**Kick-off: overhead crate carrier**

A logistics research hall wants to move small crates above head height without powered track. It needs an overhead monorail vehicle: battery-driven, running by itself along a rail, with one crate slung beneath. Crates are hung on by hand, so nothing has to be lifted.

**Load**
- Payload 20 kg. Vehicle with empty crate under 20 kg.
- Crate: Euro container, 600 x 400 x 240 mm. Its rim must hang 1.0 to 1.4 m above the floor, with the rail's top at 2.4 m.

**Line (given)**
- Steel tube 90 mm high and 30 mm wide, held from one side by 40 mm brackets at mid-height.
- Bends of 1.5 m radius, gradients of 1 in 3, and short links of 8 mm flat bar or rope.
- No power or data in the line. Its switches are passive: the vehicle pushes a bar 80 mm across with 12 N, 185 to 200 mm above the rail's top.

**Running**
- At least 1.7 m/s. Stop within 0.6 m on the level.
- 24 V, drive rated 300 W, IP20, indoors, people nearby.
- Four hours on the level per battery. One person changes it in 30 s without tools.
- A failed wheel or axle must not drop the load.
- No longer than the crate, and no higher than 250 mm above the rail's top.

**Demonstration track**
- One wall-mounted length with each vehicle, with at least 1.4 m of travel and stops at both ends. The crate clears the wall by 100 mm. The wall takes M10 anchors.

**Making it**
- Five a year. Aim for €4,000 each in material and bought parts.
- We are a small machine and sheet-metal shop. There is money for one simple mould and no other hard tooling. Our deburring drum takes nothing longer than 300 mm.

---

## What the line asks of the vehicle

Vehicle, crate and payload may reach 40 kg, or 392 N. A gradient of 1 in 3 is 18.4 degrees; I size for 20. The climb takes 392 x sin 20° = 134 N, and about 2 % rolling drag makes it 142 N.

The load hangs 416 mm below the rail's top. On 1 in 3, 20 kg pitches the vehicle with 196 x 0.316 x 416 = 25.8 N m. Something must hold it square to the rail.

## Layout

| Choice | Taken | Alternative, and why it loses |
|---|---|---|
| Running gear | One driven wheel on top, two sprung rollers below | Two load wheels 200 mm apart: in a 1.5 m bend each stands 3.8° askew, so both need steering pivots |
| Frame | C shape, open toward the brackets | Closed ring: it can't pass a bracket |
| Motor | Under the rail, belts up to the wheel | Beside the wheel: 2.4 kg at 100 mm rolls the vehicle with 2.4 N m |
| Battery | Slides right through its bay | Drawer: the old pack must be gripped and pulled before the new one goes in |

The C's back is a 6 mm aluminium plate, with its middle 35 mm from the rail's. The full load bends it with 392 x 35 = 13.7 N m. Beside the bearing's hole about 150 mm of plate is left: 13,700 / (150 x 6² / 6) = 15 MPa, without counting the two ribs. In an emergency stop the rollers below the rail may add 1,000 N, which makes it 54 MPa.

## Driving one wheel

The tread is 150 mm across. A 300 W motor gives 0.95 N m at 3,000 rpm. A 4:1 planetary gearhead and 22:66 belts make 12:1:

- Force: 0.95 x 12 x 0.96 / 0.075 = 146 N, against 142 N plus some drag from the rollers' push. The peak of 290 N covers short climbs.
- Speed: 250 rpm x π x 0.15 = 1.96 m/s.

A belt alone would need 264 teeth on the wheel, a pulley 420 mm across.

The motor's spring-applied brake holds 2.5 x 12 / 0.075 = 400 N. Downhill, 134 N x 1.96 m/s = 263 W comes back; a 2.2 ohm resistor can draw 30.5² / 2.2 = 420 W. It is rated for 100 W, so a long descent with a full battery would overload it. The controller must then hold the vehicle to 100 / 134 = 0.75 m/s, or a larger resistor must come in; neither is in the model yet, and the descent is to be tested.

The brake reaches the wheel only through the belt drive. If a single belt broke on 1 in 3, nothing would hold the vehicle against 134 N, so two 9 mm belts run side by side on the same pulleys. Under the brake they share 400 x 75 / 52.5 = 571 N.

The rubber tyre has flanks that leave the tube 0.5 mm each side. A 9 mm groove in its tread takes bar and rope.

## Holding the pitch

The rollers run 78 mm before and behind the axle, so 25.8 N m puts 330 N on one. Crate and vehicle bring that to about 400 N. An emergency stop downhill may bring 1,000 N, an estimate to be tested. Each roller sits in a fork on a 63 N spring. After 1 mm a polyurethane stop directly under the roller takes over, so the force goes into the deck and hardly loads the pivot.

The stop must be hard. It gives about 3 mm at 1.2 kN, so the roller drops 4 mm in all. At the outrigger's tip, 193 mm out, that becomes 4 x 193 / 78 = 10 mm of the 15 mm below the rail.

## If the wheel fails

Two aluminium fingers cross 10 mm above the rail, screwed to the back plate and to a cheek on the other side. The vehicle drops onto them, and the cheek's ears hook behind the rail. The same fingers meet the end buffers: 2.7 kN bends one with 34 N m, or 19 MPa.

## Moving a passive switch

A 70 mm lever on top swings 45° each way, which moves its wheel 99 mm across. The load wheel leaves no room for a servo under the lever, so the servo stands beside it and drives through a 1:1 gear pair. Rated 1 N m gives 14 N at the lever's wheel, and 2.7 N m peak gives 39 N.

## Battery and wiring

Seven cells in series suit 24 V, and five in parallel give 35 x 12.6 = 441 Wh. The pack's rails run between nylon strips. Two sprung clamps each bar one direction, so one button frees the pack and the next pack pushes it out.

Leads from the end housings' glands run through clips on the ribs, then to plugs on the control board. The stop button and the leading collision switch open the motor relay and let the brake close; the trailing switch is bridged, so that the vehicle can back off. The aluminium hood shields radio, so the antenna sits inside a nylon end housing.

## Five a year, one mould

The cost aim decides the frame: laser-cut plate with tabs, welded, and bored only where bearings and posts sit. The one mould goes to the tyre; plastic pieces are printed or turned.

| Pieces | Material | Process, and what it asks |
|---|---|---|
| Main plate, deck, end plates, cheek | 6061-T6 | Laser; fits bored and threads cut afterwards |
| Bay, hood shells, tray, fork arms | 5052-H32 | Laser, folded where needed; long pieces get a 0.3 mm edge break by hand |
| Wheel, bearing housings, posts | 6061-T6 | Turned |
| Outriggers, fingers, lever block | 6061-T6 | Milled; inside corners suit the cutter |
| Wheel shaft, lever shaft | C45 | Turned; keyways or square milled, the lever shaft's gear hobbed |
| Tyre | Natural rubber | Moulded onto the wheel |
| Rollers, bushes, switch wheel | Acetal | Turned |
| Servo gear | Brass C360 | Turned, hobbed |
| Battery case and lid, feeler guides | PETG | Filament printed |
| End housings, cell holders, slides | PA12 | Powder printed |
| Rail, hangers; end stops | S235 | Sawn; laser-cut; welded |

Gearmotor, belts, pulleys, bearings, servo, cells, driver, computer and sensors are bought.

## Assembly and service

1. Weld the frame, then bore and tap it.
2. Fit near bearing, shaft, pulley and fingers, then wheel and far bearing.
3. Add lever block, posts and cheek. The far bearing's housing slides on last and comes off first.
4. Fit motor and belts; slots in the plate tension them.
5. Build each stabiliser aside and screw it down, its toe screw put in by the pack's opening and turned through a hole in the bay's floor.
6. Add contacts, clamps, feelers, end housings, the loaded tray and the hood, then the switch lever above it.
7. Run the vehicle onto the rail and bolt on the stops.

## Check against the brief

- **Payload 20 kg:** to be tested with a proof load; the stresses worked out above are low.
- **Under 20 kg with crate:** not shown. 18 kg is estimated (28 kg in all, less 10 kg allowed for track); the pieces' masses must be added up, and the vehicle weighed. The safety-rated sensors still to come must fit into what that leaves of the 20 kg. The track will exceed its share, since the rail alone is 7.5 kg.
- **Rim height:** met, 1.25 m.
- **Brackets:** met, they pass 16 mm below the cheek's ears and 19 mm above the rollers' flanges.
- **1.5 m bends:** met. The rail runs 78² / 3,000 = 2.0 mm aside at a roller; roller and wheel together have 2.5 mm.
- **1 in 3:** to be tested. The rated 146 N stands against about 140 N, roller's push included, but the drag in that is assumed.
- **Bar and rope:** the groove fits both; running to be tested.
- **Switch:** met, 14 N and 99 mm, with the lever's wheel 189 to 196 mm above the rail's top.
- **Speed:** met, 1.96 m/s, except on a long descent with a full battery, which needs a larger braking resistor for more than 0.75 m/s.
- **Stopping:** to be tested. With the brake's full 400 N the level takes 0.19 m. If only the weight presses the tyre on, at an assumed friction of 0.6, the level takes 0.33 m and 1 in 3 downhill 0.77 m.
- **24 V, 300 W:** met. **IP20:** to be tested.
- **People nearby:** missed, until safety-rated sensors guard the crate's path and a break of either belt stops the vehicle; both are among the trade-offs.
- **Four hours:** about seven at an assumed 60 W; to be tested.
- **30 s battery change:** to be tested.
- **Wheel failure:** caught by fingers and ears; to be tested.
- **Length and height:** met, 477 mm over the feelers and 201 mm above the rail's top.
- **Track:** met, 1.62 m of travel and 121 mm from strap to wall. The plates take M10 anchors. A full buffer hit may mark the rail's bolt holes; to be tested.
- **€4,000:** not costed. Cut plate, printing and a single travel motor serve it; laser scanners for both directions could use up the whole aim, so simpler safety-rated sensors are to be priced first.

Trade-offs, with what must be worked out before release (the model has neither the safety-rated sensors nor anything that notices a broken belt):

- The 40 J buffers stop the loaded vehicle from 1.4 m/s, not from full speed. That counts the crate as rigid, but it swings on in its straps: the rest brings less than 18 x 1.96² / 2 = 35 J at full speed, plus some 5 J in the spinning rotor and wheel, so whether the buffers can stay is to be tested. They also push 23 mm above the rail's top. If the vehicle's middle of mass lay only 6 mm below that top, 2,700 x 29 / 78 = 1,004 N would press on a roller, and it lies lower. This force must be worked out before release, and the buffers made softer or the rollers' stops stronger.
- The feelers' 35 mm stroke suits 0.5 m/s on the level. On 1 in 3 downhill the tyre's assumed friction leaves 2.5 m/s² for braking: a stop from 0.5 m/s takes 0.5² / (2 x 2.5) = 50 mm, but from 0.3 m/s only 18 mm. So the controller must slow the vehicle to 0.3 m/s once the leading ultrasonic sensor finds anything ahead, a function that the model doesn't show.
- Two vehicles' crates meet before their feelers do. A person meets the crate first too, so safety-rated sensors must watch its path both ways and stop the vehicle short of any person or crate there. Their type and place are to be worked out, and their reach: from the crate's end it must exceed the 0.77 m that a stop takes on 1 in 3 downhill, plus the crate's swing, plus the way run before the brake closes. From full speed the crate can rise 1.96² / (2 x 9.81) = 0.20 m, which on 0.73 m of strap carries it about 0.5 m on, an estimate to be tested. That makes 1.3 m before the brake's delay is added, and twice as much toward an oncoming vehicle.
- Only the motor's brake holds the wheel, through the two belts. If one breaks unnoticed, the other's break loses the brake, so a break of either must stop the vehicle. How to sense it is to be worked out: each belt needs its own sensor in the stop chain, which must also notice a broken belt that stays lying on its pulleys. That one belt alone takes the brake's full pull is to be tested.

design.py (build123d, millimetres) builds the pieces and their assembly, and ends with product, the parts list, where each made piece names the folder of its shop programs. Its other words: bodies: what moves as one, the first standing still; joins: how the copies of a body hold; joints: a tree, each at 0 in the pose drawn; stops: copies that meet at the end of a range; couples: gears, screws, belts and cables; followers: pushed along until they touch; springs: their two ends; cables: drawn only; order: each copy with the way it comes from, and how far; show: about six seconds of the product at work; stands: false if it is held, hung or bolted down; mounted: what a wall, door or bench holds; bends: pressed aside as the other moves; carries: the load of its use; yearly: how many are made in a year; spec: the ratings, loads, sizes and flows of such a product; drives: what moves each axis; tools: tool points with their payload; unit: two parts of one bought reducer or screw. Part 1 of 4:

FILE: design.py
"""Ultralight overhead monorail vehicle: one load wheel, two sprung stabilisers, a switch lever and a push-through battery.

X runs along the rail and Y across it, from the rail's middle plane. Heights (_H, h) count from the top of the deck.
"""

from functools import cache
from math import acos, asin, atan2, cos, degrees, hypot, pi, radians, sin, sqrt, tan

from build123d import *


# Track: a two-metre length of the line
RAIL_HIGH, RAIL_LOW_H = 90, 100
RAIL_TOP_H = RAIL_LOW_H + RAIL_HIGH
RAIL_MID_H = RAIL_LOW_H + RAIL_HIGH / 2
RAIL_WIDE, RAIL_WALL, RAIL_R = 30, 2, 3  # rectangular steel tube
RAIL_FROM, RAIL_TO = -1300, 800
HANGER_XS = (RAIL_FROM + 130, RAIL_TO - 130)
HANGER_TUBE, HANGER_WALL, HANGER_LONG = 40, 2, 300  # the crate passes the wall by 120 mm, and the load bends the tube with 45 MPa
WALL_PLATE, WALL_HOLES = (120, 80, 8), (90, 50)  # for M10 anchors
STOP_XS = (RAIL_FROM + 45, RAIL_TO - 45)
STOP_LONG, STOP_T, STOP_HS, STOP_BOLT_PITCH, STOP_ACCESS = 82, 10, (125, 234), 56, 11
BUFFER_D, BUFFER_LONG, BUFFER_STUD, BUFFER_Y = 40, 50, 8, 4  # 40 J: the loaded vehicle at 70 % of full speed
BUFFER_PLATE_T, TRIP_T, TRIP_YS, TRIP_HS, TRIP_TOP_H = 8, 4, (-20, 48), (-200, -70), 180
STOP_BOLT_XS = [middle + side * STOP_BOLT_PITCH / 2 for middle in STOP_XS for side in (-1, 1)]

# Hood
HOOD_HIGH, HOOD_HALF, HOOD_LEAN = 370, 173, 15
HOOD_FRONT, HOOD_BACK, SHORT_SHELL_H = -105, 76, 200
SHELL_T = 2  # also the bend radius
OPENING_Y, OPENING_H, FLARE_Y, FLARE_H = 41, 238, 52, 218
FACE_SCREWS = [(side * x, h) for x, h in ((35, 355), (142, 60)) for side in (1, -1)]
BACK_SCREWS = [(side * x, h) for x, h in ((22, 355), (70, 268)) for side in (1, -1)]
VENT_WIDE = 7
TOP_VENT = (38, 54, 336, 262)  # inner end, corner, top, bottom
MID_VENT = (33, 91, 50)  # from, to, height
LOW_VENT = (44, 111, 29, 40)  # from, to, height, top of the tick
SIGHT_HOLE = (-109, 179)
BUTTON_HOLE, RED_BUTTON = 16, (0, 81)
BUTTONS = [(0, 46), (-51, 12), (0, 12), (51, 12)]
CONTROL_Y, STOP_BUTTON_H, ROCKER_H = -67, 142, 86
STOP_HOLE, ROCKER_HOLE = 22.3, (19.4, 13.1)  # IEC 60947-5-1 hole; snap-in cut-out

# Frame
PLATE_T, PLATE_Y = 6, -38
PLATE_BACK = PLATE_Y + PLATE_T
TAB_X, TAB_LONG = 105, 30  # the main plate's tabs stand in slots of the deck
ACCESS_D = 8  # in the bay's floor, for a straight driver
RIB_X, RIB_T, RIB_DEEP, RIB_HIGH, RIB_THREAD = 60, 8, 30, 325, 10
BOX_FRONT, BOX_BACK, BOX_LOW_H, BAY_HALF, BAY_T = -56, 76, -168, 156, 3
BOX_Y = (BOX_FRONT + BOX_BACK) / 2
END_T, END_PROUD, END_LOW_H = 8, 4, -178
END_X = BAY_HALF + END_T
END_WINDOW = (-46, 66, -92, -34)
BAR_T, BAR_HIGH, BAR_HOLE_PITCH = 6, 29, 34
LUG_PITCH, LUG_T, LUG_WIDE, LUG_TIP_H = 127, 10, 34, -240
LUG_HOLE, LUG_HOLE_H, LUG_SCREW_H = 12, -226, -207
MOTOR_LEAD_HOLES = [(-35, 84), (35, 84)]
SERVO_LEAD_HOLE, REED_LEAD_HOLE, READER_LEAD_HOLE, LEFT_LEAD_HOLE = (0, 356), (96, 236), (80, 152), (-150, 24)
CLIP_X, CLIP_Y, CLIP_H, CLIP_SCREW_Y, CLIP_T = RIB_X + RIB_T / 2, -61, 60, -49, 1.2  # on the ribs, for the end housings' cables
BATTERY_LEAD_Y, FEELER_LEAD_X, FEELER_LEAD_Y, FEELER_LEAD_H = -47, 133, 58, -153
LEAD_HOLE, MOTOR_LEAD_HOLE, PLUG_HOLE = 9, 14, 20  # for cable bushes; the largest passes a USB-A plug

# Travel drive: 4:1 planetary gearhead and 3:1 belt
TREAD_D, FLANGE_D, WHEEL_WIDE, HUB_WIDE, DISH_RS = 150, 164, 41, 35, (61, 64)
AXLE_H = RAIL_TOP_H + TREAD_D / 2
RIM_D, RIM_WIDE, ROPE_GROOVE = 136, 36, (9, 8.2, 3)  # top, bottom and depth: it takes 8 mm flat bar or rope, and leaves 15 mm of tread on the tube
WHEEL_WINDOWS, WHEEL_WINDOW_D, WHEEL_WINDOW_R = 6, 34, 42
SHAFT_D, SHAFT_THREAD, COLLAR_D, SPACER_LONG, SPACER_BORE = 20, 14, 26, 8, 20.5
SEAT_D = SHAFT_D + 0.01  # k6, under the bearings only
HUB_BORE, SLIP = 22, 0.02  # wheel and pulley slide onto seats that are this much under their bores
KEY, KEY_DEEP, WHEEL_KEY_LONG, PULLEY_KEY_LONG = 6, 3.5, 25, 22  # DIN 6885 A and AB
KEYWAY_TO = HUB_BORE / 2 + KEY - KEY_DEEP + 0.3
MAIN_BEARING = (SHAFT_D, 42, 12)  # 6004
PILOT_D, HOUSING_D, HOUSING_FLANGE, HOUSING_LIP, LIP_D, HOUSING_PCD = 50, 72, 8, 2, 37, 61
HOUSING_LONG = PLATE_T + HOUSING_FLANGE
HOUSING_SEAT = MAIN_BEARING[1] + 0.02  # H7
CAP_T = 2
CHEEK_Y, CHEEK_GAP = 23, 5  # its outline stays inside the hood's by the gap
CHEEK_BACK = CHEEK_Y + PLATE_T
POSTS, POST_D, SPIGOT_D, SPIGOT_LONG = [(91, 252), (-91, 252), (58, 345)], 12, 8, 4
POST_LONG, POST_THREAD = CHEEK_Y - PLATE_BACK, 15
FREE_POST_HOLE = 8.3  # the two lower posts locate the cheek, and the third has play
BELT_PITCH, BELT_WIDE, BELT_GAP, BELT_T, BELT_Y = 5, 9, 2, 2, -51.5  # two HTD 660-5M-9 side by side: if one breaks, the other still links brake and wheel
PINION_TEETH, PULLEY_TEETH, PULLEY_WIDE, BELT_CENTRES = 22, 66, 23, 217
PULLEY_Y = BELT_Y - PULLEY_WIDE / 2
MOTOR_H = AXLE_H - BELT_CENTRES
GEARHEAD, MOTOR, BRAKE, ENCODER = (72, 32), (80, 48), (70, 20), (40, 8)  # diameter, length
GEARHEAD_RATIO, GEARHEAD_PILOT, GEARHEAD_PCD, GEARHEAD_SHAFT, TENSION = 4, 32, 60, 12, 3
RELEASE_REACH = 100  # the brake's hand release, on the open side
NEAR_BEARING_Y = PLATE_Y + HOUSING_LIP
FAR_BEARING_Y = HUB_WIDE / 2 + SPACER_LONG
PULLEY_SLEEVE = NEAR_BEARING_Y - PULLEY_Y - PULLEY_WIDE
SHAFT_FROM, SHAFT_TO = PULLEY_Y + 0.5, FAR_BEARING_Y + MAIN_BEARING[2] - 0.5
COLLAR_FROM, COLLAR_TO = NEAR_BEARING_Y + MAIN_BEARING[2], -HUB_WIDE / 2
FINGER_X, FINGER_T, FINGER_H, FINGER_HIGH, FINGER_THREAD, EAR_LOW_H = 86, 20, 213, 26, 12, 181
FINGER_SCREW_HS = (FINGER_H - 6, FINGER_H + 6)
FINGER_SCREWS = [(side * FINGER_X, h) for side in (1, -1) for h in FINGER_SCREW_HS]
_stand_off = STOP_LONG / 2 + BUFFER_PLATE_T + BUFFER_LONG + FINGER_X + FINGER_T / 2
TRAVEL = (STOP_XS[0] + _stand_off, STOP_XS[1] - _stand_off)

# Stabilisers. On a slope and under the brake the load pitches the vehicle, and one arm presses its bump stop. The stop is hard enough
# that arm, outrigger and finger stay clear of the rail in an emergency stop downhill. The roller gives less than the wheel's flanges are high.
PIVOT_X, PIVOT_H, OUTRIGGER_WIDE, OUTRIGGER_LEAN, OUTRIGGER_WINDOW = 186, 76, 20, 42, (26, 10)
FOOT_TO, FOOT_HIGH, TOE_SCREW_X = 166, 13, 149
HEEL_SCREW_X, HEEL_TO, FOOT_PIN_XS, FOOT_PIN, FOOT_PIN_DEEP = 112, 123, (121, 140), (4, 12), 7
CROTCH_R = 5.5  # between foot and strut, on both sides
OUTRIGGER_TOP_H = PIVOT_H + 9  # the tip is cut level between the arms, and their corners slope down to it
ARM_T, PIVOT_INSIDE, ARM_TOP_H, ARM_LOW_H = 3, 32, 89, 66
ARM_INSIDE, CRANK_XS = 44, (116, 140)  # the fork widens toward the roller
ARM_CRANK = (ARM_INSIDE - PIVOT_INSIDE) / 2
ARM_WEB_H, ARM_WEB_T, ARM_WEB_LONG, ARM_TAB = 39, 5, 32, 16
TONGUE_TO, TONGUE_WIDE, TONGUE_SLOT = 118, 24, 12
UP_STOP_H, UP_STOP_WASHER = 48, (6.4, 18, 1.6)  # off the rail the web's tongue lies under this washer, and the roller stands 5 mm higher
ROLLER_X, ROLLER_FLANGE_D, ROLLER_WIDE = 78, 60, 41.7  # with its shims, 0.3 less than the fork
ROLLER_D = 2 * (RAIL_LOW_H - PIVOT_H)
ROLLER_BEARING = (8, 22, 7, 25, 1.5)  # F608: bore, outside, width, flange, its width
ROLLER_GAP, ROLLER_FLARE = RAIL_WIDE + 4, 1.5  # its coned flanges leave room for bends of 1 m
PIN_HOLE, PIN_THREAD, BUSH_D, BUSH_BORE, BUSH_LONG, BUSH_FLANGE = 8, 12, 12, 8.1, 8, (16, 5.8)
PIN_D, ARM_PIN_LONG, ROLLER_PIN_LONG = PIN_HOLE - SLIP, PIVOT_INSIDE + 2 * ARM_T, ARM_INSIDE + 2 * ARM_T
GUIDE_D, GUIDE_GAP, BUMP_STOP, BUMP_STUD, BUMP_GIVE = 20, 1, (20, 20), 10, 3  # the polyurethane gives 3 mm under 1.2 kN
GUIDE_HIGH = ARM_WEB_H - BUMP_STOP[1] - GUIDE_GAP
ARM_SPRING = dict(wire=3, outer=29, active_coils=4.5, free_length=45, fitted_length=ARM_WEB_H)  # 10.4 N/mm, 63 N
ARM_SWING = round(degrees((GUIDE_GAP + BUMP_GIVE) / (PIVOT_X - ROLLER_X)), 1)

# Switch lever
LEVER_X, LEVER_LONG, LEVER_WIDE, LEVER_T, LEVER_SWING = -54, 70, 14, 6, 45
LEVER_SHAFT_D, LEVER_SQUARE, SQUARE_PLAY, LEVER_THREAD = 8, 6, 0.04, 9
LEVER_BEARING = (LEVER_SHAFT_D, 16, 5, 18, 1.1)  # F688-2RS
LEVER_SEAT = LEVER_BEARING[1] - 0.01  # M7
BLOCK_H, BLOCK_HIGH, BLOCK_WIDE, BLOCK_THREAD = 350, 16, 28, 9
BLOCK_SCREWS = [(LEVER_X + step, BLOCK_H + BLOCK_HIGH / 2) for step in (-9, 9)]
LEVER_SLEEVE, LEVER_SPACER = 5, 8.5  # the upper bearing sits on its flange; the lower is pressed by both rings up to the spacer, so the lever's screw loads no ball
UPPER_BEARING_H = BLOCK_H + BLOCK_HIGH + LEVER_BEARING[4]
LOWER_BEARING_H = UPPER_BEARING_H - LEVER_SPACER - 2 * LEVER_BEARING[2]
LEVER_H = UPPER_BEARING_H + LEVER_SLEEVE
GEAR_MODULE, GEAR_TEETH, GEAR_WIDE, GEAR_H, BACKLASH = 1, 40, 5, 343, 0.08
SERVO_Y = GEAR_MODULE * GEAR_TEETH
HORN_PILOT, HORN_PCD, SERVO_TAB_H, SERVO_OFFSET, SERVO_HOLES = 6, 14, 326, 10, (49.5, 10)  # standard-size servo
CRADLE_LOW_H, CRADLE_SCREW_H, CRADLE_HALF, CRADLE_DEEP = 307, 312, 31.5, 25
SERVO_LEAD_H = 303  # the lead leaves the servo's end face, below the cradle
CRADLE_SCREWS = [(LEVER_X + SERVO_OFFSET + step, CRADLE_SCREW_H) for step in (-26, 26)]
LEVER_PIN_D, LEVER_PIN_LONG, LEVER_PIN_R = 6, 24, 15
_pin_angle = radians(LEVER_SWING + 90) - acos((LEVER_WIDE + LEVER_PIN_D) / 2 / LEVER_PIN_R)
LEVER_PINS = [(-LEVER_PIN_R * cos(_pin_angle), side * LEVER_PIN_R * sin(_pin_angle)) for side in (1, -1)]
SWITCH_WHEEL_D, SWITCH_WHEEL_WIDE, SWITCH_BEARING = 32, 7, (5, 16, 5)  # 625

# Battery module
PACK_HALF, PACK_HS, PACK_FRONT = 137.5, (-147, -28), -53
PACK_BACK, PACK_WALL, PACK_PLAY, LID_T = 70, 3, 1.5, 4
PACK_R, PACK_BEVEL, LID_BEVEL = 4, 2, 3  # the bevels find the bay's mouth from 3.5 mm aside
PACK_H = sum(PACK_HS) / 2
PACK_RAIL_X, PACK_RAIL_HS = 150, (-133, -110)
RIDGE_XS, RIDGE_H, GROOVES, GROOVE_PITCH, GROOVE_WIDE, GROOVE_H = (6, 97), -16, 6, 15, 10, -21
GROOVE_XS = [sum(RIDGE_XS) / 2 + GROOVE_PITCH * (k - (GROOVES - 1) / 2) for k in range(GROOVES)]
SLOT_WIDE, SLOT_HS, SLOT_PITCH, FIRST_SLOT_X = 7, (-136, -45), 18.5, -115.5
SLOT_XS = [FIRST_SLOT_X + SLOT_PITCH * k for k in range(11) if k != 6]
CONTACT_XS = (GROOVE_XS[4], GROOVE_XS[1])  # plus, minus
STRIP_YS, STRIP_WIDE, STRIP_T, STRIP_TOP_H, STRIP_SCREW_YS, STRIP_LEAD_Y = (-36, 30), 9, 3, -20.5, (-14, 22), -28
STRIP_COUNTERSINK = 6.8  # for ISO 10642 M3
CELL_D, CELL_LONG, CELL_PITCH, CELL_COLUMNS, CELL_ROWS, CELL_Y = 18.4, 65, 19.5, 7, 5, -2  # 18650, 7S5P
CELL_XS = [CELL_PITCH * (k - (CELL_COLUMNS - 1) / 2) for k in range(CELL_COLUMNS)]
CELL_HS = [CELL_PITCH * (k - (CELL_ROWS - 1) / 2) for k in range(CELL_ROWS)]
HOLDER_LONG, HOLDER_LIP, HOLDER_WINDOW = CELL_LONG / 2 - 0.5, 1, 12
NICKEL_T, NICKEL_TAB, COVER = 0.3, (74, 54), (138, 100, 0.5)  # how far the terminals' and the links' tabs reach from the block's middle
corners = lambda x, y, dx, dy: [(x + i * dx, y + j * dy) for i in (-1, 1) for j in (-1, 1)]
LID_VENT_X, LID_VENT_HIGH = 78, 56  # beside the cells, away from their live links
LID_SCREWS, HOLDER_SCREWS = corners(0, PACK_H, 130, 52), corners(0, PACK_H, 76, 40)
LID_HOLE = 4.8  # ISO 273 coarse, since lid and case shrink differently
BMS_X, BMS_Y = -108, 62  # the fuse holder lies opposite
BMS_SCREWS, FUSE_SCREWS = corners(BMS_X, PACK_H, 17, 35), [(-BMS_X, PACK_H + step) for step in (-24, 24)]
DISPLAY_Y, DISPLAY_SCREWS = -43, corners(SLOT_XS[3], sum(SLOT_HS) / 2, 2.5 * SLOT_PITCH, 40)
SLIDE_WIDE, SLIDE_HIGH, SLIDE_LONG, SLIDE_SCREW_PITCH, SLIDE_LEAD_IN = 17, 10, 120, 88, 2.5
SLIDE_HS = (PACK_RAIL_HS[0] - SLIDE_HIGH / 2, PACK_RAIL_HS[1] + 0.5 + SLIDE_HIGH / 2)
PACK_GUIDE_WIDE, PACK_GUIDE_YS, PACK_GUIDE_H, PACK_GUIDE_NOSE = GROOVE_WIDE - 0.6, (-52, 72), -19, 12
DECK_SCREW_Y = -20  # drill and tap pass the main plate and its seam
PACK_GUIDE_BASE_XS, PACK_GUIDE_BASE_H, PACK_GUIDE_SCREWS = (-19, 20), -14, [(-12, DECK_SCREW_Y), (2, 56)]  # the near screw is reached beside the middle lug
CONTACT_BLOCK_T, LEAF_Y, LEAF_WIDE, LEAF_T = 8, -26, 8, 0.5
CONTACT_BLOCK_SCREWS = [(x, DECK_SCREW_Y) for x in GROOVE_XS[2:4]]
LEAF_H = -PLATE_T - CONTACT_BLOCK_T + LEAF_T

# Battery clamps: each a rocker with its release button low on the end housing
CLAMP_X, CLAMP_H, CLAMP_T, CLAMP_SWING, CLAMP_HALF = END_X + 4, -140, 6, 14, 4
TOOTH_TIP, TOOTH_ZS, CLAMP_TOP, CLAMP_TAIL, RAMP_LONG = -21.5, (18, 24), 34, -22, 14
KNOB_D, KNOB_LONG, KNOB_Z = 14, 17, -16
KNOB_THREAD, CLAMP_PIN = 10, (4, 20)
CLAMP_SCREW_Y, CLAMP_POCKET = 14, -22
CLAMP_SPRING = dict(wire=0.7, outer=8, active_coils=7, free_length=24, fitted_length=-CLAMP_POCKET - CLAMP_HALF)

# End housings and feelers
NOSE_DEEP, NOSE_HS, NOSE_WALL = 16, (-167, -1), 2.5
NOSE_X = END_X + NOSE_DEEP
BROW_TOP_H, BROW_H, BROW_LOW_H, BROW_TILT, BROW_BEVEL = -17, -33, -74, 20, 14
BROW_OUT = (BROW_H - BROW_LOW_H) * tan(radians(BROW_TILT))
RING_X, RING_H, RING_R = NOSE_X + BROW_OUT / 2, (BROW_H + BROW_LOW_H) / 2, 15
NOSE_SEAM = 0.8
NOSE_SCREWS, NOSE_FOOT = [(BOX_Y + y, -172) for y in (-55, 55)], (3, 10, 10)
NOSE_HOOK_YS, NOSE_HOOK_HS, NOSE_HOOK_WIDE, NOSE_BARB = (BOX_Y - 50, BOX_Y + 50), (-26, -22), 10, 3
GLAND_Y, GLAND_H = -38, -72
SONAR_H, SONAR_BOX, EYE_PITCH, EYE_D = -124, (22, 52, 34), 26, 16  # for an HC-SR04
SONAR_TAB = (19, 20, 6)  # under the holder: it houses the module's plug
SONAR_BOARD, SONAR_BOARD_X, SONAR_SCREWS, SONAR_LEAD_Y = (45, 20), 8.4, [(-18, 13.5), (18, -13.5)], -11
SONAR_PLAY = 0.4  # behind the module's board, so that the holder always seats on the housing
FEELER_X, FEELER_Y, FEELER_H, FEELER_STRIP = 234, 36, -181, (122, 21, 3)
FEELER_ROD_D = 6
FEELER_ROD_X = 70  # guided over 100 mm, so that a push on the end of the strip doesn't jam it
FEELER_STROKE, FEELER_THREAD, STRIKER_X, STRIKER_D = 35, 9, 114.5, 3  # the stroke stops the vehicle from 0.5 m/s on the level, and from 0.3 m/s on 1 in 3 downhill
FEELER_GUIDE_XS, FEELER_GUIDE_WIDE, FEELER_GUIDE_H, FEELER_SCREW_SINK = (6, 172), 28, -188, 3.5
FEELER_SCREWS, SWITCH_SCREWS = [(50, 9), (146, -9)], [(124, -6), (141, 6)]
SWITCH_XS, SWITCH_WIDE, SWITCH_HIGH = (119, 147), 18, 10
SWITCH_TRAVEL, PLUNGER_LONG = 2, 11  # the striker holds the plunger in, and leaves it when the feeler is pushed
FEELER_SPRING = dict(wire=0.5, outer=5.5, active_coils=36, free_length=84, fitted_length=60)  # 3.4 to 8.4 N

# Electronics on the tray and facing the rail
TRAY_T, TRAY_SCREW_HS, STANDOFF_LONG, BOARD_T = 2, (30, 100, 295), 8, 1.6
GUARD_SCREWS = [(side * RIB_X, -RIB_DEEP / 2) for side in (1, -1)]
STANDOFF_HOLE, CLINCH_HOLE = 4.2, 5.4  # for press-in standoffs and nuts
TRAY_Y = PLATE_Y - RIB_DEEP
TRAY_FRONT, BOARD_Y = TRAY_Y - TRAY_T, TRAY_Y - STANDOFF_LONG
CONTROL_AT, CONTROL_BOARD = (0, 231), (160, 70)
CONTROL_HOLES = [(x, y) for x in (-75, -25, 25, 75) for y in (-30, 30)]
CONTROL_PLUGS = {"left end": (-50, -29), "driver": (-11, -29), "buttons": (9, -29), "right end": (50, -29), "supply": (74, -14), "stop": (74, -1), "relay": (74, 12),
                 "reed": (58, 29), "computer": (0, 29), "servo": (-52, 29), "brake": (-74, -12)}
FUSE_AT, FUSE_BOARD, FUSE_HOLES = (20, 150), (62, 72), corners(0, 0, 26.5, 31.5)
FUSE_PLUGS = {"battery": (-11, -29), "motor": (11, -29), "rocker": (12, 29), "logic": (-12, 29)}
FUSE_TERMINALS = {"battery": ("PACK", "GND"), "motor": ("GND", "MOTOR")}  # the poles of each, from left to right
COMPUTER_AT = (-4, 305)
COMPUTER_HOLES = corners(COMPUTER_AT[0] - 10, COMPUTER_AT[1], 29, 24.5)  # Raspberry Pi, 58 x 49
ANTENNA_SOCKET, ANTENNA_PLUG = (6, 14), (3, 3, 2.5)  # U.FL, on the computer
ANTENNA, ANTENNA_Y, ANTENNA_H = (40, 9, 1), 28, -85  # in the right end housing, before the end plate's window
ANTENNA_LEAD_HOLE = (146, BATTERY_LEAD_Y)  # in the deck, between pack and end plate
DRIVER_AT, DRIVER_BOX, RELAY_AT, RELAY_BOX = (-64, 150), (96, 60, 22), (69, 160), 28
TRAY_NUTS = [(DRIVER_AT[0] - 43, DRIVER_AT[1]), (DRIVER_AT[0] + 43, DRIVER_AT[1]), (RELAY_AT[0] + 2, RELAY_AT[1] + 21)]
RESISTOR_AT, RESISTOR_BOX = (-93, 142), (47.5, 65, 24)  # on the main plate, which cools it
RESISTOR_SCREWS = corners(*RESISTOR_AT, 18.5, 17.5)
READER_AT, READER_BOX, REED_AT = (46, 140), (100, 50, 10), (106, 176)
READER_SCREWS = [(READER_AT[0] + step, READER_AT[1]) for step in (-45, 45)]
REED_SCREWS = [(REED_AT[0] + 3, REED_AT[1] + step) for step in (-7, 7)]

# Load
CRATE, CRATE_RIM_H, CRATE_INSET, CRATE_WALL, CRATE_FOOT = (600, 400, 240), -957, 15, 2.5, 12  # Euro container
CRATE_LOW_H = CRATE_RIM_H - CRATE[2]
STRAP_X, STRAP_WIDE, STRAP_T = 226, 25, 1.5
DECK = STRAP_T - CRATE_LOW_H  # above the lowest point of the load
HOOK_ROD, HOOK_LONG, HOOK_SMALL_R, HOOK_BIG_R, HOOK_GATE, HOOK_SWING = 6, 78, 12, 19, 40, 17  # centre line
SLIM_BOTTLE, TALL_BOTTLE, BOTTLE_NECK, BOTTLE_CAP = (80, 335, -165), (86, 358, 140), 28, (32, 19)  # diameter, height, middle of the pack

# Standard parts: pitch and clearance hole; head diameter, head height and key
PITCH = {2.5: 0.45, 3: 0.5, 4: 0.7, 5: 0.8, 6: 1, 8: 1.25}
CLEAR = {2.5: 2.9, 3: 3.4, 4: 4.5, 5: 5.5, 6: 6.6}
CAP_HEAD = {2.5: (4.5, 2.5, 2), 3: (5.5, 3, 2.5), 4: (7, 4, 3), 5: (8.5, 5, 4), 6: (10, 6, 5)}
BUTTON_HEAD = {3: (5.7, 1.65, 2), 4: (7.6, 2.2, 2.5), 5: (9.5, 2.75, 3), 6: (10.5, 3.3, 4)}
TAPPING_PILOT = 2.3
PRESS, PLASTIC_PRESS = 0.02, 0.05  # interference of pins and rings
LEAD_IN = 0.4
EDGE_BREAK = 0.3  # 0.2 to 0.5, filed and brushed by hand on pieces that are too long for the tumbler

UP, DOWN, RIGHT, LEFT, BACK, FRONT = (0, 0, 1), (0, 0, -1), (1, 0, 0), (-1, 0, 0), (0, 1, 0), (0, -1, 0)
RISING = (Align.CENTER, Align.CENTER, Align.MIN)
SINKING = (Align.CENTER, Align.CENTER, Align.MAX)
CUT = Mode.SUBTRACT


# ---------------------------------------------------------------- places and features

def on(x=0, y=0, z=0, way=UP):
    """A place whose z axis points the given way; on a level axis its x axis points up."""
    return Location(Plane((x, y, z), x_dir=RIGHT if way in (UP, DOWN) else UP, z_dir=way))


def at(x=0, y=0, h=0, way=UP):
    """The same on the vehicle, at a height above the deck."""
    return on(x, y, DECK + h, way)


def ends(y=0):
    """The two ends of the vehicle: the left one is the right one turned about the upright axis at y."""
    return [at(0, y), at(0, y) * Rot(0, 0, 180)]


def both_ends(*xs):
    """Points under the rail, toward both ends of the vehicle."""
    return [(side * x, 0) for side in (1, -1) for x in xs]


def hood_half(h):
    return HOOD_HALF - h * tan(radians(HOOD_LEAN))


def hood_side(h, y, side=1):
    """The outside of the hood's slanted end: x runs up the slope and z outward."""
    s, c = sin(radians(HOOD_LEAN)), cos(radians(HOOD_LEAN))
    return Plane((side * hood_half(h), y, h), x_dir=(-side * s, 0, c), z_dir=(side * c, 0, s))


def bolt_circle(x, y, d, count=4, first=45):
    return [(x + d / 2 * cos(radians(first + 360 * k / count)), y + d / 2 * sin(radians(first + 360 * k / count))) for k in range(count)]


def block(xs, ys, zs, mode=Mode.ADD):
    with Locations((min(xs), min(ys), min(zs))):
        Box(abs(xs[1] - xs[0]), abs(ys[1] - ys[0]), abs(zs[1] - zs[0]), align=Align.MIN, mode=mode)


def about(middle, size):
    return middle - size / 2, middle + size / 2


def boss(d, high, *places):
    with Locations(*places):
        Cylinder(d / 2, high, align=RISING)


def hole(d, deep, *places):
    with Locations(*places):
        Cylinder(d / 2, deep, align=SINKING, mode=CUT)


def tapped(d, deep, *places):
    """A blind thread, drilled three pitches deeper."""
    hole(d, deep, *places)
    hole(d - PITCH[d], deep + 3 * PITCH[d], *places)


def circles(d, points):
    """Holes in the sketch in hand."""
    with Locations(*points):
        Circle(d / 2, mode=CUT)


def outline(points, radius=0, plane=Plane.XY):
    with BuildSketch(plane) as sketch:
        with BuildLine():
            Polyline(*points, close=True)
        make_face()
        if radius:
            fillet(sketch.vertices(), radius)
    return sketch.sketch


def turned(*profile, mode=Mode.ADD):
    """Revolves (radius, z) points about Z."""
    revolve(outline(profile, plane=Plane.XZ), Axis.Z, mode=mode)


def folded_section(path, t, r, plane):
    """The section of a sheet whose middle follows the path, with inside radius r."""
    points = [Vector(p) for p in path]
    ways = [(b - a).normalized() for a, b in zip(points, points[1:])]
    sides, radii = {1: [], -1: []}, []
    for point, before, after in zip(points, ways[:1] + ways, ways + ways[-1:]):
        mitre = Vector(UP).cross(before + after) / (1 + before.dot(after))
        for side in sides:
            sides[side].append(point + mitre * side * t / 2)
            if turn := before.cross(after).Z:
                radii.append((sides[side][-1], r if turn * side > 0 else r + t))
    with BuildSketch(plane) as sketch:
        add(outline(sides[-1] + sides[1][::-1]))
        for corner, radius in radii:
            fillet(sketch.vertices().sort_by_distance(corner)[0], radius)
    return sketch.sketch


def break_edges(part, by, flats=1, but=()):
    """Breaks the cut edges on both sides of a sheet's flats."""
    if by:
        skin = part.faces().sort_by(SortBy.AREA)[-2 * flats:]
        bends = part.faces().filter_by(GeomType.CYLINDER).edges().filter_by(GeomType.LINE)
        chamfer([edge for edge in skin.edges() if not edge.is_closed and edge not in [*bends, *but]], by)


def gear_outline():
    """Involute teeth, 20 degrees, one of them on +X."""
    pitch_r = GEAR_MODULE * GEAR_TEETH / 2
    base_r, root_r, tip_r = pitch_r * cos(radians(20)), pitch_r - 1.25 * GEAR_MODULE, pitch_r + GEAR_MODULE
    involute = lambda r: tan(acos(min(base_r / r, 1))) - acos(min(base_r / r, 1))
    half = lambda r: pi / 2 / GEAR_TEETH - BACKLASH / 2 / pitch_r + involute(pitch_r) - involute(r)
    flank = lambda k, side: [(r * cos(a := 2 * pi * k / GEAR_TEETH + side * half(r)), r * sin(a)) for r in (root_r, pitch_r, tip_r)]
    with BuildSketch() as sketch:
        with BuildLine():
            for k in range(GEAR_TEETH):
                ThreePointArc(*flank(k, -1))
                Line(flank(k, -1)[2], flank(k, 1)[2])
                ThreePointArc(*flank(k, 1))
                Line(flank(k, 1)[0], flank(k + 1, -1)[0])
        make_face()
    return sketch.sketch


def pulley_radius(teeth):
    """Over the teeth of a 5M pulley."""
    return teeth * BELT_PITCH / 2 / pi - 0.57


HOUSING_SCREWS = bolt_circle(0, AXLE_H, HOUSING_PCD)
MOTOR_SCREWS = bolt_circle(0, MOTOR_H, GEARHEAD_PCD, first=0)
WHEEL_WINDOW_SPOTS = bolt_circle(0, 0, 2 * WHEEL_WINDOW_R, WHEEL_WINDOWS, 30)


# ---------------------------------------------------------------- track

def make_rail():
    with BuildPart() as part:
        with BuildSketch(Plane.YZ.offset(RAIL_FROM)):
            RectangleRounded(RAIL_WIDE, RAIL_HIGH, RAIL_R)
            RectangleRounded(RAIL_WIDE - 2 * RAIL_WALL, RAIL_HIGH - 2 * RAIL_WALL, RAIL_R - RAIL_WALL, mode=CUT)
        extrude(amount=RAIL_TO - RAIL_FROM)
        chamfer(part.faces().filter_by(Axis.X).edges(), EDGE_BREAK)
        hole(CLEAR[6], RAIL_WALL, *[on(x, RAIL_WIDE / 2, 0, BACK) for x in STOP_BOLT_XS])
        hole(STOP_ACCESS, RAIL_WALL, *[on(x, -RAIL_WIDE / 2, 0, FRONT) for x in STOP_BOLT_XS])  # the bolts' heads pass the near wall
        chamfer(part.edges().filter_by(GeomType.CIRCLE).group_by(Axis.Y)[0], EDGE_BREAK)
    return part.part


def make_hanger():
    """Holds the rail from the side on which the vehicle is open."""
    with BuildPart() as part:
        with BuildSketch():
            RectangleRounded(HANGER_TUBE, HANGER_TUBE, 2 * HANGER_WALL)
            RectangleRounded(HANGER_TUBE - 2 * HANGER_WALL, HANGER_TUBE - 2 * HANGER_WALL, HANGER_WALL, mode=CUT)
        extrude(amount=HANGER_LONG)
    return part.part


def make_wall_plate():
    with BuildPart() as part:
        with BuildSketch(Plane.XZ):
            RectangleRounded(*WALL_PLATE[:2], 8)
            circles(11, [(0, 0), *corners(0, 0, WALL_HOLES[0] / 2, WALL_HOLES[1] / 2)])  # the middle one vents the hanger
        extrude(amount=-WALL_PLATE[2])
    return part.part


def make_end_stop():
    """Bolted behind the rail; buffer plate and trip plate are welded to its edges."""
    with BuildPart() as part:
        with BuildSketch(Plane.XZ):
            with Locations((0, sum(STOP_HS) / 2)):
                RectangleRounded(STOP_LONG, STOP_HS[1] - STOP_HS[0], 3)
            circles(CLEAR[6], [(x, RAIL_MID_H) for x in about(0, STOP_BOLT_PITCH)])
        extrude(amount=STOP_T / 2, both=True)
    return part.part


def make_buffer_plate():
    """Holds the buffer above the rail, where it meets a finger."""
    with BuildPart() as part:
        with BuildSketch(Plane.YZ):
            with Locations((BUFFER_Y, FINGER_H)):
                RectangleRounded(BUFFER_D + 2, BUFFER_D + 2, 3)
                Circle(4, mode=CUT)  # tapped M8
        extrude(amount=BUFFER_PLATE_T / 2, both=True)
    return part.part


def make_trip_plate(edge_break=EDGE_BREAK):
    """Hangs from the end stop: the ultrasonic module sees it from afar, and it trips the feeler just before the buffer is met."""
    (near, far), (low, high), neck = TRIP_YS, TRIP_HS, RAIL_WIDE / 2 + 1
    with BuildPart() as part:
        extrude(outline([(neck, TRIP_TOP_H), (neck, high + 90), (near, high), (near, low), (far, low), (far, TRIP_TOP_H)], 4, Plane.YZ), TRIP_T / 2, both=True)
        break_edges(part, edge_break)
    return part.part


# ---------------------------------------------------------------- welded frame

def make_main_plate(edge_break=EDGE_BREAK):
    """The back of the C: it carries the near bearing and the motor, and its edge shows between the shells."""
    top = hood_half(HOOD_HIGH)
    with BuildPart() as part:
        with BuildSketch(Plane.XZ):
            add(outline([(-HOOD_HALF, 0), (HOOD_HALF, 0), (top, HOOD_HIGH), (-top, HOOD_HIGH)], 2))
            with Locations((-TAB_X, 0), (TAB_X, 0)):
                Rectangle(TAB_LONG, 2 * PLATE_T)
            circles(PILOT_D, [(0, AXLE_H)])
            circles(SPIGOT_D, POSTS)
            circles(CLEAR[4], BLOCK_SCREWS)
            circles(CLEAR[5], FINGER_SCREWS)
            circles(5, FACE_SCREWS)
            circles(4, HOUSING_SCREWS + RESISTOR_SCREWS)
            circles(3, READER_SCREWS + REED_SCREWS)
            circles(MOTOR_LEAD_HOLE, MOTOR_LEAD_HOLES)
            circles(LEAD_HOLE, [SERVO_LEAD_HOLE, REED_LEAD_HOLE])
            circles(PLUG_HOLE, [READER_LEAD_HOLE, LEFT_LEAD_HOLE])
            with Locations((0, MOTOR_H)):  # the motor slides down to tension the belts
                SlotCenterToCenter(2 * TENSION, GEARHEAD_PILOT + 0.4, rotation=90, mode=CUT)
            with Locations(*MOTOR_SCREWS):
                SlotCenterToCenter(2 * TENSION, CLEAR[5], rotation=90, mode=CUT)
        extrude(amount=-PLATE_T)
        break_edges(part, edge_break)
    return part.part


def make_rib():
    with BuildPart() as part:
        block(about(0, RIB_T), (-RIB_DEEP, 0), (0, RIB_HIGH))
        tapped(4, RIB_THREAD, *[on(0, -RIB_DEEP, h, FRONT) for h in TRAY_SCREW_HS], on(0, -RIB_DEEP / 2, RIB_HIGH))
        hole(4, RIB_T, on(RIB_T / 2, CLIP_SCREW_Y - PLATE_Y, CLIP_H, RIGHT))
    return part.part


def make_deck(edge_break=EDGE_BREAK):
    tongue = RIB_X + RIB_T
    half = [(tongue, TRAY_Y), (tongue, BOX_FRONT), (END_X, BOX_FRONT), (END_X, BOX_BACK)]
    with BuildPart() as part:
        with BuildSketch():
            add(outline(half + [(-x, y) for x, y in half[::-1]], 1))
            with Locations(*[(x, PLATE_Y + PLATE_T / 2) for x in (-TAB_X, TAB_X)]):
                Rectangle(TAB_LONG + 0.2, PLATE_T + 0.2, mode=CUT)
            circles(CLEAR[6], both_ends(TOE_SCREW_X))
            circles(6, both_ends(ROLLER_X, HEEL_SCREW_X))
            circles(FOOT_PIN[0] + 0.1, both_ends(*FOOT_PIN_XS))
            circles(4, CONTACT_BLOCK_SCREWS + PACK_GUIDE_SCREWS)
            circles(LEAD_HOLE, [*[(x, BATTERY_LEAD_Y) for x in CONTACT_XS], ANTENNA_LEAD_HOLE])
        extrude(amount=-PLATE_T)
        break_edges(part, edge_break)
    return part.part


def pack_opening():
    """Cuts the battery's outline through a wall of the bay."""
    with BuildSketch(Plane.XZ) as sketch:
        for xs, hs in (((-PACK_HALF, PACK_HALF), PACK_HS), ((-PACK_RAIL_X, PACK_RAIL_X), PACK_RAIL_HS), (RIDGE_XS, (PACK_H, RIDGE_H))):
            with Locations((sum(xs) / 2, sum(hs) / 2)):
                RectangleRounded(xs[1] - xs[0] + 2 * PACK_PLAY, hs[1] - hs[0] + 2 * PACK_PLAY, PACK_PLAY)
    extrude(sketch.sketch, BOX_BACK - BOX_FRONT, both=True, mode=CUT)


def make_bay(edge_break=EDGE_BREAK):
    """The near wall and the floor."""
    front, floor = BOX_FRONT + BAY_T / 2, BOX_LOW_H + BAY_T / 2
    with BuildPart() as part:
        extrude(folded_section([(front, -PLATE_T), (front, floor), (BOX_BACK, floor)], BAY_T, BAY_T + 1, Plane.YZ), BAY_HALF, both=True)
        pack_opening()
        hole(3, BAY_T, *[on(side * x, FEELER_Y + side * y, BOX_LOW_H, DOWN) for side in (1, -1) for x, y in FEELER_SCREWS])
        hole(LEAD_HOLE, BAY_T, *[on(side * FEELER_LEAD_X, FEELER_LEAD_Y, BOX_LOW_H, DOWN) for side in (1, -1)])
        hole(ACCESS_D, BAY_T, *[on(x, y, BOX_LOW_H, DOWN) for x, y in both_ends(TOE_SCREW_X) + CONTACT_BLOCK_SCREWS + PACK_GUIDE_SCREWS])
        break_edges(part, edge_break, flats=2)
    return part.part


def make_bay_wall(edge_break=EDGE_BREAK):
    """The far wall, open like the near one so that the next pack can push this one out."""
    with BuildPart() as part:
        block((-BAY_HALF, BAY_HALF), (-BAY_T, 0), (BOX_LOW_H + BAY_T, -PLATE_T))
        pack_opening()
        break_edges(part, edge_break)
    return part.part


def make_end_plate():
    front, back = BOX_FRONT - END_PROUD, BOX_BACK + END_PROUD
    notch = about(FEELER_Y, FEELER_GUIDE_WIDE + 2)
    with BuildPart() as part:
        with BuildSketch(Plane.YZ):
            add(outline([(front, -PLATE_T), (front, END_LOW_H), (notch[0], END_LOW_H), (notch[0], BOX_LOW_H), (notch[1], BOX_LOW_H), (notch[1], END_LOW_H), (back, END_LOW_H), (back, -PLATE_T)], 1))
            add(outline([(END_WINDOW[i], END_WINDOW[j]) for i, j in ((0, 2), (1, 2), (1, 3), (0, 3))], 6), mode=CUT)
            with Locations((BOX_Y, CLAMP_H + KNOB_Z)):  # for the clamp's spring pocket
                RectangleRounded(17, 15, 0.5, mode=CUT)
            with Locations((BOX_Y, CLAMP_H + 8)):  # its sides back the clamp when the pack is pulled
                RectangleRounded(CLAMP_T + 1, 43, 0.5, mode=CUT)
            with Locations(*[(y, NOSE_HOOK_HS[0]) for y in NOSE_HOOK_YS]):  # the end housing hangs in these
                Rectangle(NOSE_HOOK_WIDE + 1, NOSE_HOOK_HS[1] - NOSE_HOOK_HS[0] + NOSE_BARB + 1.5, align=(Align.CENTER, Align.MIN), mode=CUT)
            circles(LEAD_HOLE, [(FEELER_LEAD_Y, FEELER_LEAD_H)])
            circles(CLEAR[4], [(y, h) for y in about(BOX_Y, SLIDE_SCREW_PITCH) for h in SLIDE_HS])
            circles(4, NOSE_SCREWS)
            circles(3, [(BOX_Y + y, CLAMP_H + KNOB_Z) for y in (-CLAMP_SCREW_Y, CLAMP_SCREW_Y)])
        extrude(amount=END_T / 2, both=True)
    return part.part


def make_load_bar():
    with BuildPart() as part:
        with BuildSketch(Plane.XZ):
            Rectangle(2 * LUG_PITCH + LUG_T, BAR_HIGH)
            circles(CLEAR[5] + 0.5, [(BAR_HOLE_PITCH * (k - 2.5), -3) for k in range(6)])
        extrude(amount=BAR_T / 2, both=True)
    return part.part


def make_lug(screwed=False):
    """Straddles the load bar. The left one also has a thread for an accessory screw."""
    half, slot, crotch = LUG_WIDE / 2, BAR_T / 2 + 0.1, BOX_LOW_H - BAR_HIGH
    side = [(slot, crotch), (slot, BOX_LOW_H), (half, BOX_LOW_H), (half, LUG_TIP_H + 17), (6, LUG_TIP_H)]
    with BuildPart() as part:
        with BuildSketch(Plane.YZ) as sketch:
            add(outline(side + [(-y, h) for y, h in side[::-1]]))
            fillet([v for v in sketch.vertices() if v.Y < crotch - 1], 5)
            circles(LUG_HOLE, [(0, LUG_HOLE_H)])
            if screwed:
                circles(6, [(0, LUG_SCREW_H)])
        extrude(amount=LUG_T / 2, both=True)
    return part.part


def make_screw_lug():
    return make_lug(screwed=True)


# ---------------------------------------------------------------- hood

def shell_blank(low_h, deep):
    """A trapezoid with its ends and top folded back by deep, along +Y if that is positive; its outside lies on y = 0."""
    outer, way, lean = 2 * SHELL_T, Vector(0, deep, 0).normalized(), radians(HOOD_LEAN)
    top = HOOD_HIGH - outer
    corner = lambda side, h: Vector(side * (hood_half(h) - outer / cos(lean)), 0, h)
    folds = [(corner(side, low_h), corner(side, top), Vector(side * cos(lean), 0, sin(lean)), (0, 1.5), (0, 3)) for side in (1, -1)]
    folds.append((corner(-1, top), corner(1, top), Vector(UP), (1.5, 1.5), (0.7, 0.7)))
    with BuildPart() as part:
        face = [corner(-1, low_h), corner(1, low_h), corner(1, top), corner(-1, top)]
        extrude(outline([(p.X, p.Z) for p in face], plane=Plane.XZ), SHELL_T, dir=way)
        for start, end, outward, relief, lap in folds:
            along, long = (end - start).normalized(), (end - start).length
            section = lambda shift: Plane(start + along * shift, x_dir=outward, z_dir=outward.cross(way))
            with BuildSketch(section(relief[0])) as bend:
                with Locations((0, outer)):
                    Circle(outer)
                    Circle(outer - SHELL_T, mode=CUT)
                Rectangle(outer, outer, align=Align.MIN, mode=Mode.INTERSECT)
            extrude(bend.sketch, long - sum(relief), dir=along)
            wall = [(outer - SHELL_T, outer), (outer, outer), (outer, abs(deep)), (outer - SHELL_T, abs(deep))]
            extrude(outline(wall, plane=section(-lap[0])), long + sum(lap), dir=along)
    return part.part


def make_long_shell(edge_break=EDGE_BREAK):
    blank, slope, wide = shell_blank(0, PLATE_Y - HOOD_FRONT), tan(radians(HOOD_LEAN)) * 0.75, VENT_WIDE
    inner, corner, top, low = TOP_VENT
    top_vent = [(inner, top), (corner, top), (corner + (top - low) * slope, low), (corner + (top - low) * slope - wide, low), (corner + wide * slope - wide, top - wide), (inner, top - wide)]
    start, end, h = MID_VENT
    mid_vent = [(start, h - wide / 2), (end, h - wide / 2), (end, h + wide / 2), (start, h + wide / 2)]
    start, end, h, tick = LOW_VENT
    low_vent = [(start, h - wide / 2), (end, h - wide / 2), (end, tick), (end - wide, tick), (end - wide, h + wide / 2), (start, h + wide / 2)]
    with BuildPart() as part:
        add(blank)
        with BuildSketch(Plane.XZ):
            for vent in (top_vent, mid_vent, low_vent):
                add(outline(vent, 1))
            mirror(about=Plane.YZ)
        extrude(amount=-SHELL_T, mode=CUT)
        hole(CLEAR[5], SHELL_T, *[on(x, 0, h, FRONT) for x, h in FACE_SCREWS])
        hole(BUTTON_HOLE + 0.4, SHELL_T, *[on(x, 0, h, FRONT) for x, h in (RED_BUTTON, *BUTTONS)])
        hole(3, SHELL_T, on(SIGHT_HOLE[0], 0, SIGHT_HOLE[1], FRONT))
        hole(STOP_HOLE, SHELL_T, hood_side(STOP_BUTTON_H, CONTROL_Y - HOOD_FRONT).location)
        with BuildSketch(hood_side(ROCKER_H, CONTROL_Y - HOOD_FRONT)):
            Rectangle(*ROCKER_HOLE)
        extrude(amount=-SHELL_T, mode=CUT)
        break_edges(part, edge_break, flats=4, but=part.edges().group_by(Axis.Z)[0])
        if edge_break:
            with BuildSketch(Plane.YZ):  # the face's lower rim, between the bends
                with Locations((0, 0), (SHELL_T, 0)):
                    RegularPolygon(edge_break, 4)
            extrude(amount=HOOD_HALF - 3 * SHELL_T, both=True, mode=CUT)
    return part.part

def make_short_shell():
    blank, up_slope = shell_blank(SHORT_SHELL_H, PLATE_BACK - HOOD_BACK), 1 / cos(radians(HOOD_LEAN))
    opening = [(PLATE_BACK, SHORT_SHELL_H - 1), (PLATE_BACK, OPENING_H), (OPENING_Y, OPENING_H), (OPENING_Y, FLARE_H), (FLARE_Y, SHORT_SHELL_H - 1)]
    with BuildPart() as part:
        add(blank)
        for side in (1, -1):
            plane = hood_side(0, -HOOD_BACK, side)
            extrude(outline([(h * up_slope, -side * y) for y, h in opening], plane=plane), SHELL_T, dir=-plane.z_dir, mode=CUT)
        hole(CLEAR[5], SHELL_T, *[on(x, 0, h, BACK) for x, h in BACK_SCREWS])
        hole(12, SHELL_T, on(LEVER_X, -HOOD_BACK, HOOD_HIGH))
        hole(LEVER_PIN_D + 2, SHELL_T, *[on(LEVER_X + x, y - HOOD_BACK, HOOD_HIGH) for x, y in LEVER_PINS])
    return part.part


# ---------------------------------------------------------------- travel drive

def make_cheek():
    """Carries the far bearing and the servo, above the rail. Its ears close the fingers, and hook behind the rail if the wheel fails."""
    low, top, (inner, outer) = POSTS[0][1] - 12, BLOCK_H + BLOCK_HIGH, about(FINGER_X, FINGER_T)
    edge = lambda h: hood_half(h) - CHEEK_GAP
    half = [(inner - 16, AXLE_H - 40), (inner, FINGER_H - FINGER_HIGH / 2), (inner, EAR_LOW_H), (outer, EAR_LOW_H), (outer, low - 12), (edge(low), low), (edge(top), top)]
    with BuildPart() as part:
        with BuildSketch(Plane.XZ):
            add(outline(half + [(-x, h) for x, h in half[::-1]], 4))
            with Locations((LEVER_X - 10, GEAR_H + GEAR_WIDE / 2)):  # the servo's gear reaches through
                RectangleRounded(62, GEAR_WIDE + 4, 2, mode=CUT)
            circles(PILOT_D, [(0, AXLE_H)])
            circles(SPIGOT_D, POSTS[:2])
            circles(FREE_POST_HOLE, POSTS[2:])
            circles(CLEAR[4], BLOCK_SCREWS)
            circles(CLEAR[5], FINGER_SCREWS)
            circles(5, BACK_SCREWS)
            circles(4, HOUSING_SCREWS + CRADLE_SCREWS)
            circles(LEAD_HOLE, [SERVO_LEAD_HOLE])
        extrude(amount=-PLATE_T)
    return part.part


def make_post():
    r, spigot = POST_D / 2, SPIGOT_D / 2 - 0.02
    half = [(spigot - 0.4, -SPIGOT_LONG), (spigot, 0.4 - SPIGOT_LONG), (spigot, 0), (r - 0.4, 0), (r, 0.4)]
    with BuildPart() as part:
        turned((0, -SPIGOT_LONG), *half, *[(x, POST_LONG - z) for x, z in half[::-1]], (0, POST_LONG + SPIGOT_LONG))
        tapped(5, POST_THREAD, on(z=-SPIGOT_LONG, way=DOWN), on(z=POST_LONG + SPIGOT_LONG))
    return part.part


def make_bearing_housing(floating=False):
    """Its lip and the cap locate the near bearing. The far one floats in a housing without a lip, which slides off it."""
    pilot, seat = PILOT_D / 2 - 0.02, HOUSING_SEAT / 2
    mouth = [(seat, 0.5), (seat + 0.5, 0)] if floating else [(seat, HOUSING_LIP), (LIP_D / 2, HOUSING_LIP), (LIP_D / 2, 0)]
    with BuildPart() as part:
        turned((pilot - 0.5, 0), (pilot, 0.5), (pilot, PLATE_T), (HOUSING_D / 2, PLATE_T), (HOUSING_D / 2, HOUSING_LONG - 0.5), (HOUSING_D / 2 - 0.5, HOUSING_LONG),
               (seat + 0.5, HOUSING_LONG), (seat, HOUSING_LONG - 0.5), *mouth)
        hole(CLEAR[4], HOUSING_FLANGE, *[on(x, y, HOUSING_LONG) for x, y in bolt_circle(0, 0, HOUSING_PCD)])
    return part.part


def make_floating_housing():
    return make_bearing_housing(floating=True)


def make_bearing_cap():
    with BuildPart() as part:
        with BuildSketch():
            Circle(HOUSING_D / 2)
            circles(LIP_D, [(0, 0)])
            circles(CLEAR[4], bolt_circle(0, 0, HOUSING_PCD))
        extrude(amount=CAP_T)
    return part.part


KEYWAYS = {"wheel": (HUB_BORE / 2, about(0, WHEEL_KEY_LONG)), "pulley": (SHAFT_D / 2, (SHAFT_FROM - KEY, SHAFT_FROM + PULLEY_KEY_LONG))}  # radius of the seat, and ends


def make_wheel_shaft():
    """Stepped, so that each bearing is pressed over its own width only."""
    pulley, seat, hub, collar = (SHAFT_D - SLIP) / 2, SEAT_D / 2, (HUB_BORE - SLIP) / 2, COLLAR_D / 2
    step, hub_to = NEAR_BEARING_Y - 1, HUB_WIDE / 2 - 0.5
    with BuildPart() as part:
        turned((0, SHAFT_FROM), (pulley - 0.8, SHAFT_FROM), (pulley, SHAFT_FROM + 0.8), (pulley, step - 1), (seat, step), (seat, COLLAR_FROM), (collar, COLLAR_FROM), (collar, COLLAR_TO),
               (hub, COLLAR_TO), (hub, hub_to - 0.5), (hub - 0.5, hub_to), (seat, hub_to), (seat, SHAFT_TO - 0.8), (seat - 0.8, SHAFT_TO), (0, SHAFT_TO))
        tapped(6, SHAFT_THREAD, on(z=SHAFT_FROM, way=DOWN), on(z=SHAFT_TO))
        for r, (start, end) in KEYWAYS.values():
            with BuildSketch(Plane.YZ.offset(r - KEY_DEEP)):
                with Locations((0, (start + end) / 2)):
                    SlotOverall(end - start, KEY, rotation=90)
            extrude(amount=KEY, mode=CUT)
    return part.part


def make_shaft_spacer():
    with BuildPart() as part:
        boss(COLLAR_D, SPACER_LONG, on())
        hole(SPACER_BORE, SPACER_LONG, on(z=SPACER_LONG))
    return part.part


def make_wheel():
    """A puller hooks into its windows, and draws the far bearing off with it by the inner ring."""
    bore, rim, flange, half, hub = HUB_BORE / 2, RIM_D / 2, FLANGE_D / 2, WHEEL_WIDE / 2, HUB_WIDE / 2
    side = [(bore, hub - 0.5), (bore + 0.5, hub), (DISH_RS[0], hub), (DISH_RS[1], half), (flange - 0.5, half), (flange, half - 0.5), (flange, RIM_WIDE / 2), (rim, RIM_WIDE / 2)]
    with BuildPart() as part:
        turned(*side, *[(r, -z) for r, z in side[::-1]])
        hole(WHEEL_WINDOW_D, HUB_WIDE, *[on(x, y, hub) for x, y in WHEEL_WINDOW_SPOTS])
        block((0, KEYWAY_TO), about(0, KEY), (-hub, hub), CUT)
    return part.part


def make_tyre():
    """90 Shore A, vulcanised into the wheel's rim. Its flanks centre it on the tube."""
    tread, (groove, bottom, deep) = TREAD_D / 2, ROPE_GROOVE
    side = [(RIM_D / 2, RIM_WIDE / 2), (FLANGE_D / 2, RIM_WIDE / 2), (FLANGE_D / 2, RIM_WIDE / 2 - 1.5), (tread, RAIL_WIDE / 2 + 0.5), (tread, groove / 2), (tread - deep, bottom / 2)]
    with BuildPart() as part:
        turned(*side, *[(r, -z) for r, z in side[::-1]])
    return part.part


def make_finger():
    """Spans from main plate to cheek, over the rail: it catches the vehicle if the wheel fails, and meets the buffers."""
    with BuildPart() as part:
        block(about(0, FINGER_T), (PLATE_BACK, CHEEK_Y), about(0, FINGER_HIGH))
        tapped(5, FINGER_THREAD, *[on(0, y, h - FINGER_H, way) for h in FINGER_SCREW_HS for y, way in ((PLATE_BACK, FRONT), (CHEEK_Y, BACK))])
    return part.part


# ---------------------------------------------------------------- stabilisers

def outrigger_points():
    """Corners of the outrigger's outline, from its heel round the toe and the tip to the heel's notch, and the middle of its window."""
    half, along = OUTRIGGER_WIDE / 2, Vector(cos(radians(OUTRIGGER_LEAN)), sin(radians(OUTRIGGER_LEAN)))
    pivot, across = Vector(PIVOT_X, PIVOT_H), Vector(along.Y, -along.X)
    upper, lower = pivot + along * 11 - across * half, pivot + along * 11 + across * half
    down_to = lambda p, h: p - along * ((p.Y - h) / along.Y)
    heel = down_to(upper, FOOT_HIGH)
    points = [heel, Vector(heel.X, 0), Vector(FOOT_TO, 0), Vector(FOOT_TO, FOOT_HIGH), down_to(lower, FOOT_HIGH), lower,
              lower + across * ((OUTRIGGER_TOP_H - lower.Y) / across.Y), down_to(upper, OUTRIGGER_TOP_H), upper - along * ((upper.X - HEEL_TO) / along.X)]
    return [(p.X, p.Y) for p in points], tuple(pivot - along * 45)[:2]


def make_outrigger():
    points, window = outrigger_points()
    with BuildPart() as part:
        with BuildSketch(Plane.XZ):
            with BuildLine():
                run = CROTCH_R / tan(radians(OUTRIGGER_LEAN / 2))
                start, end = Vector(points[4]) + Vector(run, 0), Vector(points[4]) + Vector(run, 0).rotate(Axis.Z, OUTRIGGER_LEAN)
                wall, seat = (HEEL_TO, FOOT_HIGH + CROTCH_R), (HEEL_TO - CROTCH_R, FOOT_HIGH)
                Polyline(end, *points[5:], wall)
                RadiusArc(wall, seat, CROTCH_R)
                Polyline(seat, *points[:4], start)
                RadiusArc(start, end, CROTCH_R)
            make_face()
            with Locations(window):
                SlotCenterToCenter(*OUTRIGGER_WINDOW, rotation=OUTRIGGER_LEAN, mode=CUT)
            circles(BUSH_D, [(PIVOT_X, PIVOT_H)])
        extrude(amount=OUTRIGGER_WIDE / 2, both=True)
        chamfer([edge for edge in part.edges().filter_by(GeomType.CIRCLE) if edge.is_closed], LEAD_IN)
        hole(CLEAR[6], FOOT_HIGH + 1, on(HEEL_SCREW_X, way=DOWN))
        hole(6, FOOT_HIGH + 1, on(TOE_SCREW_X, way=DOWN))
        hole(FOOT_PIN[0] - PRESS, FOOT_PIN_DEEP + 1, *[on(x, way=DOWN) for x in FOOT_PIN_XS])
        with Locations(*[(x, 0, FOOT_PIN_DEEP + 1) for x in FOOT_PIN_XS]):  # the drill's point
            Cone(FOOT_PIN[0] / 2 - 0.1, 0, 0.3 * FOOT_PIN[0], align=RISING, mode=CUT)
    return part.part
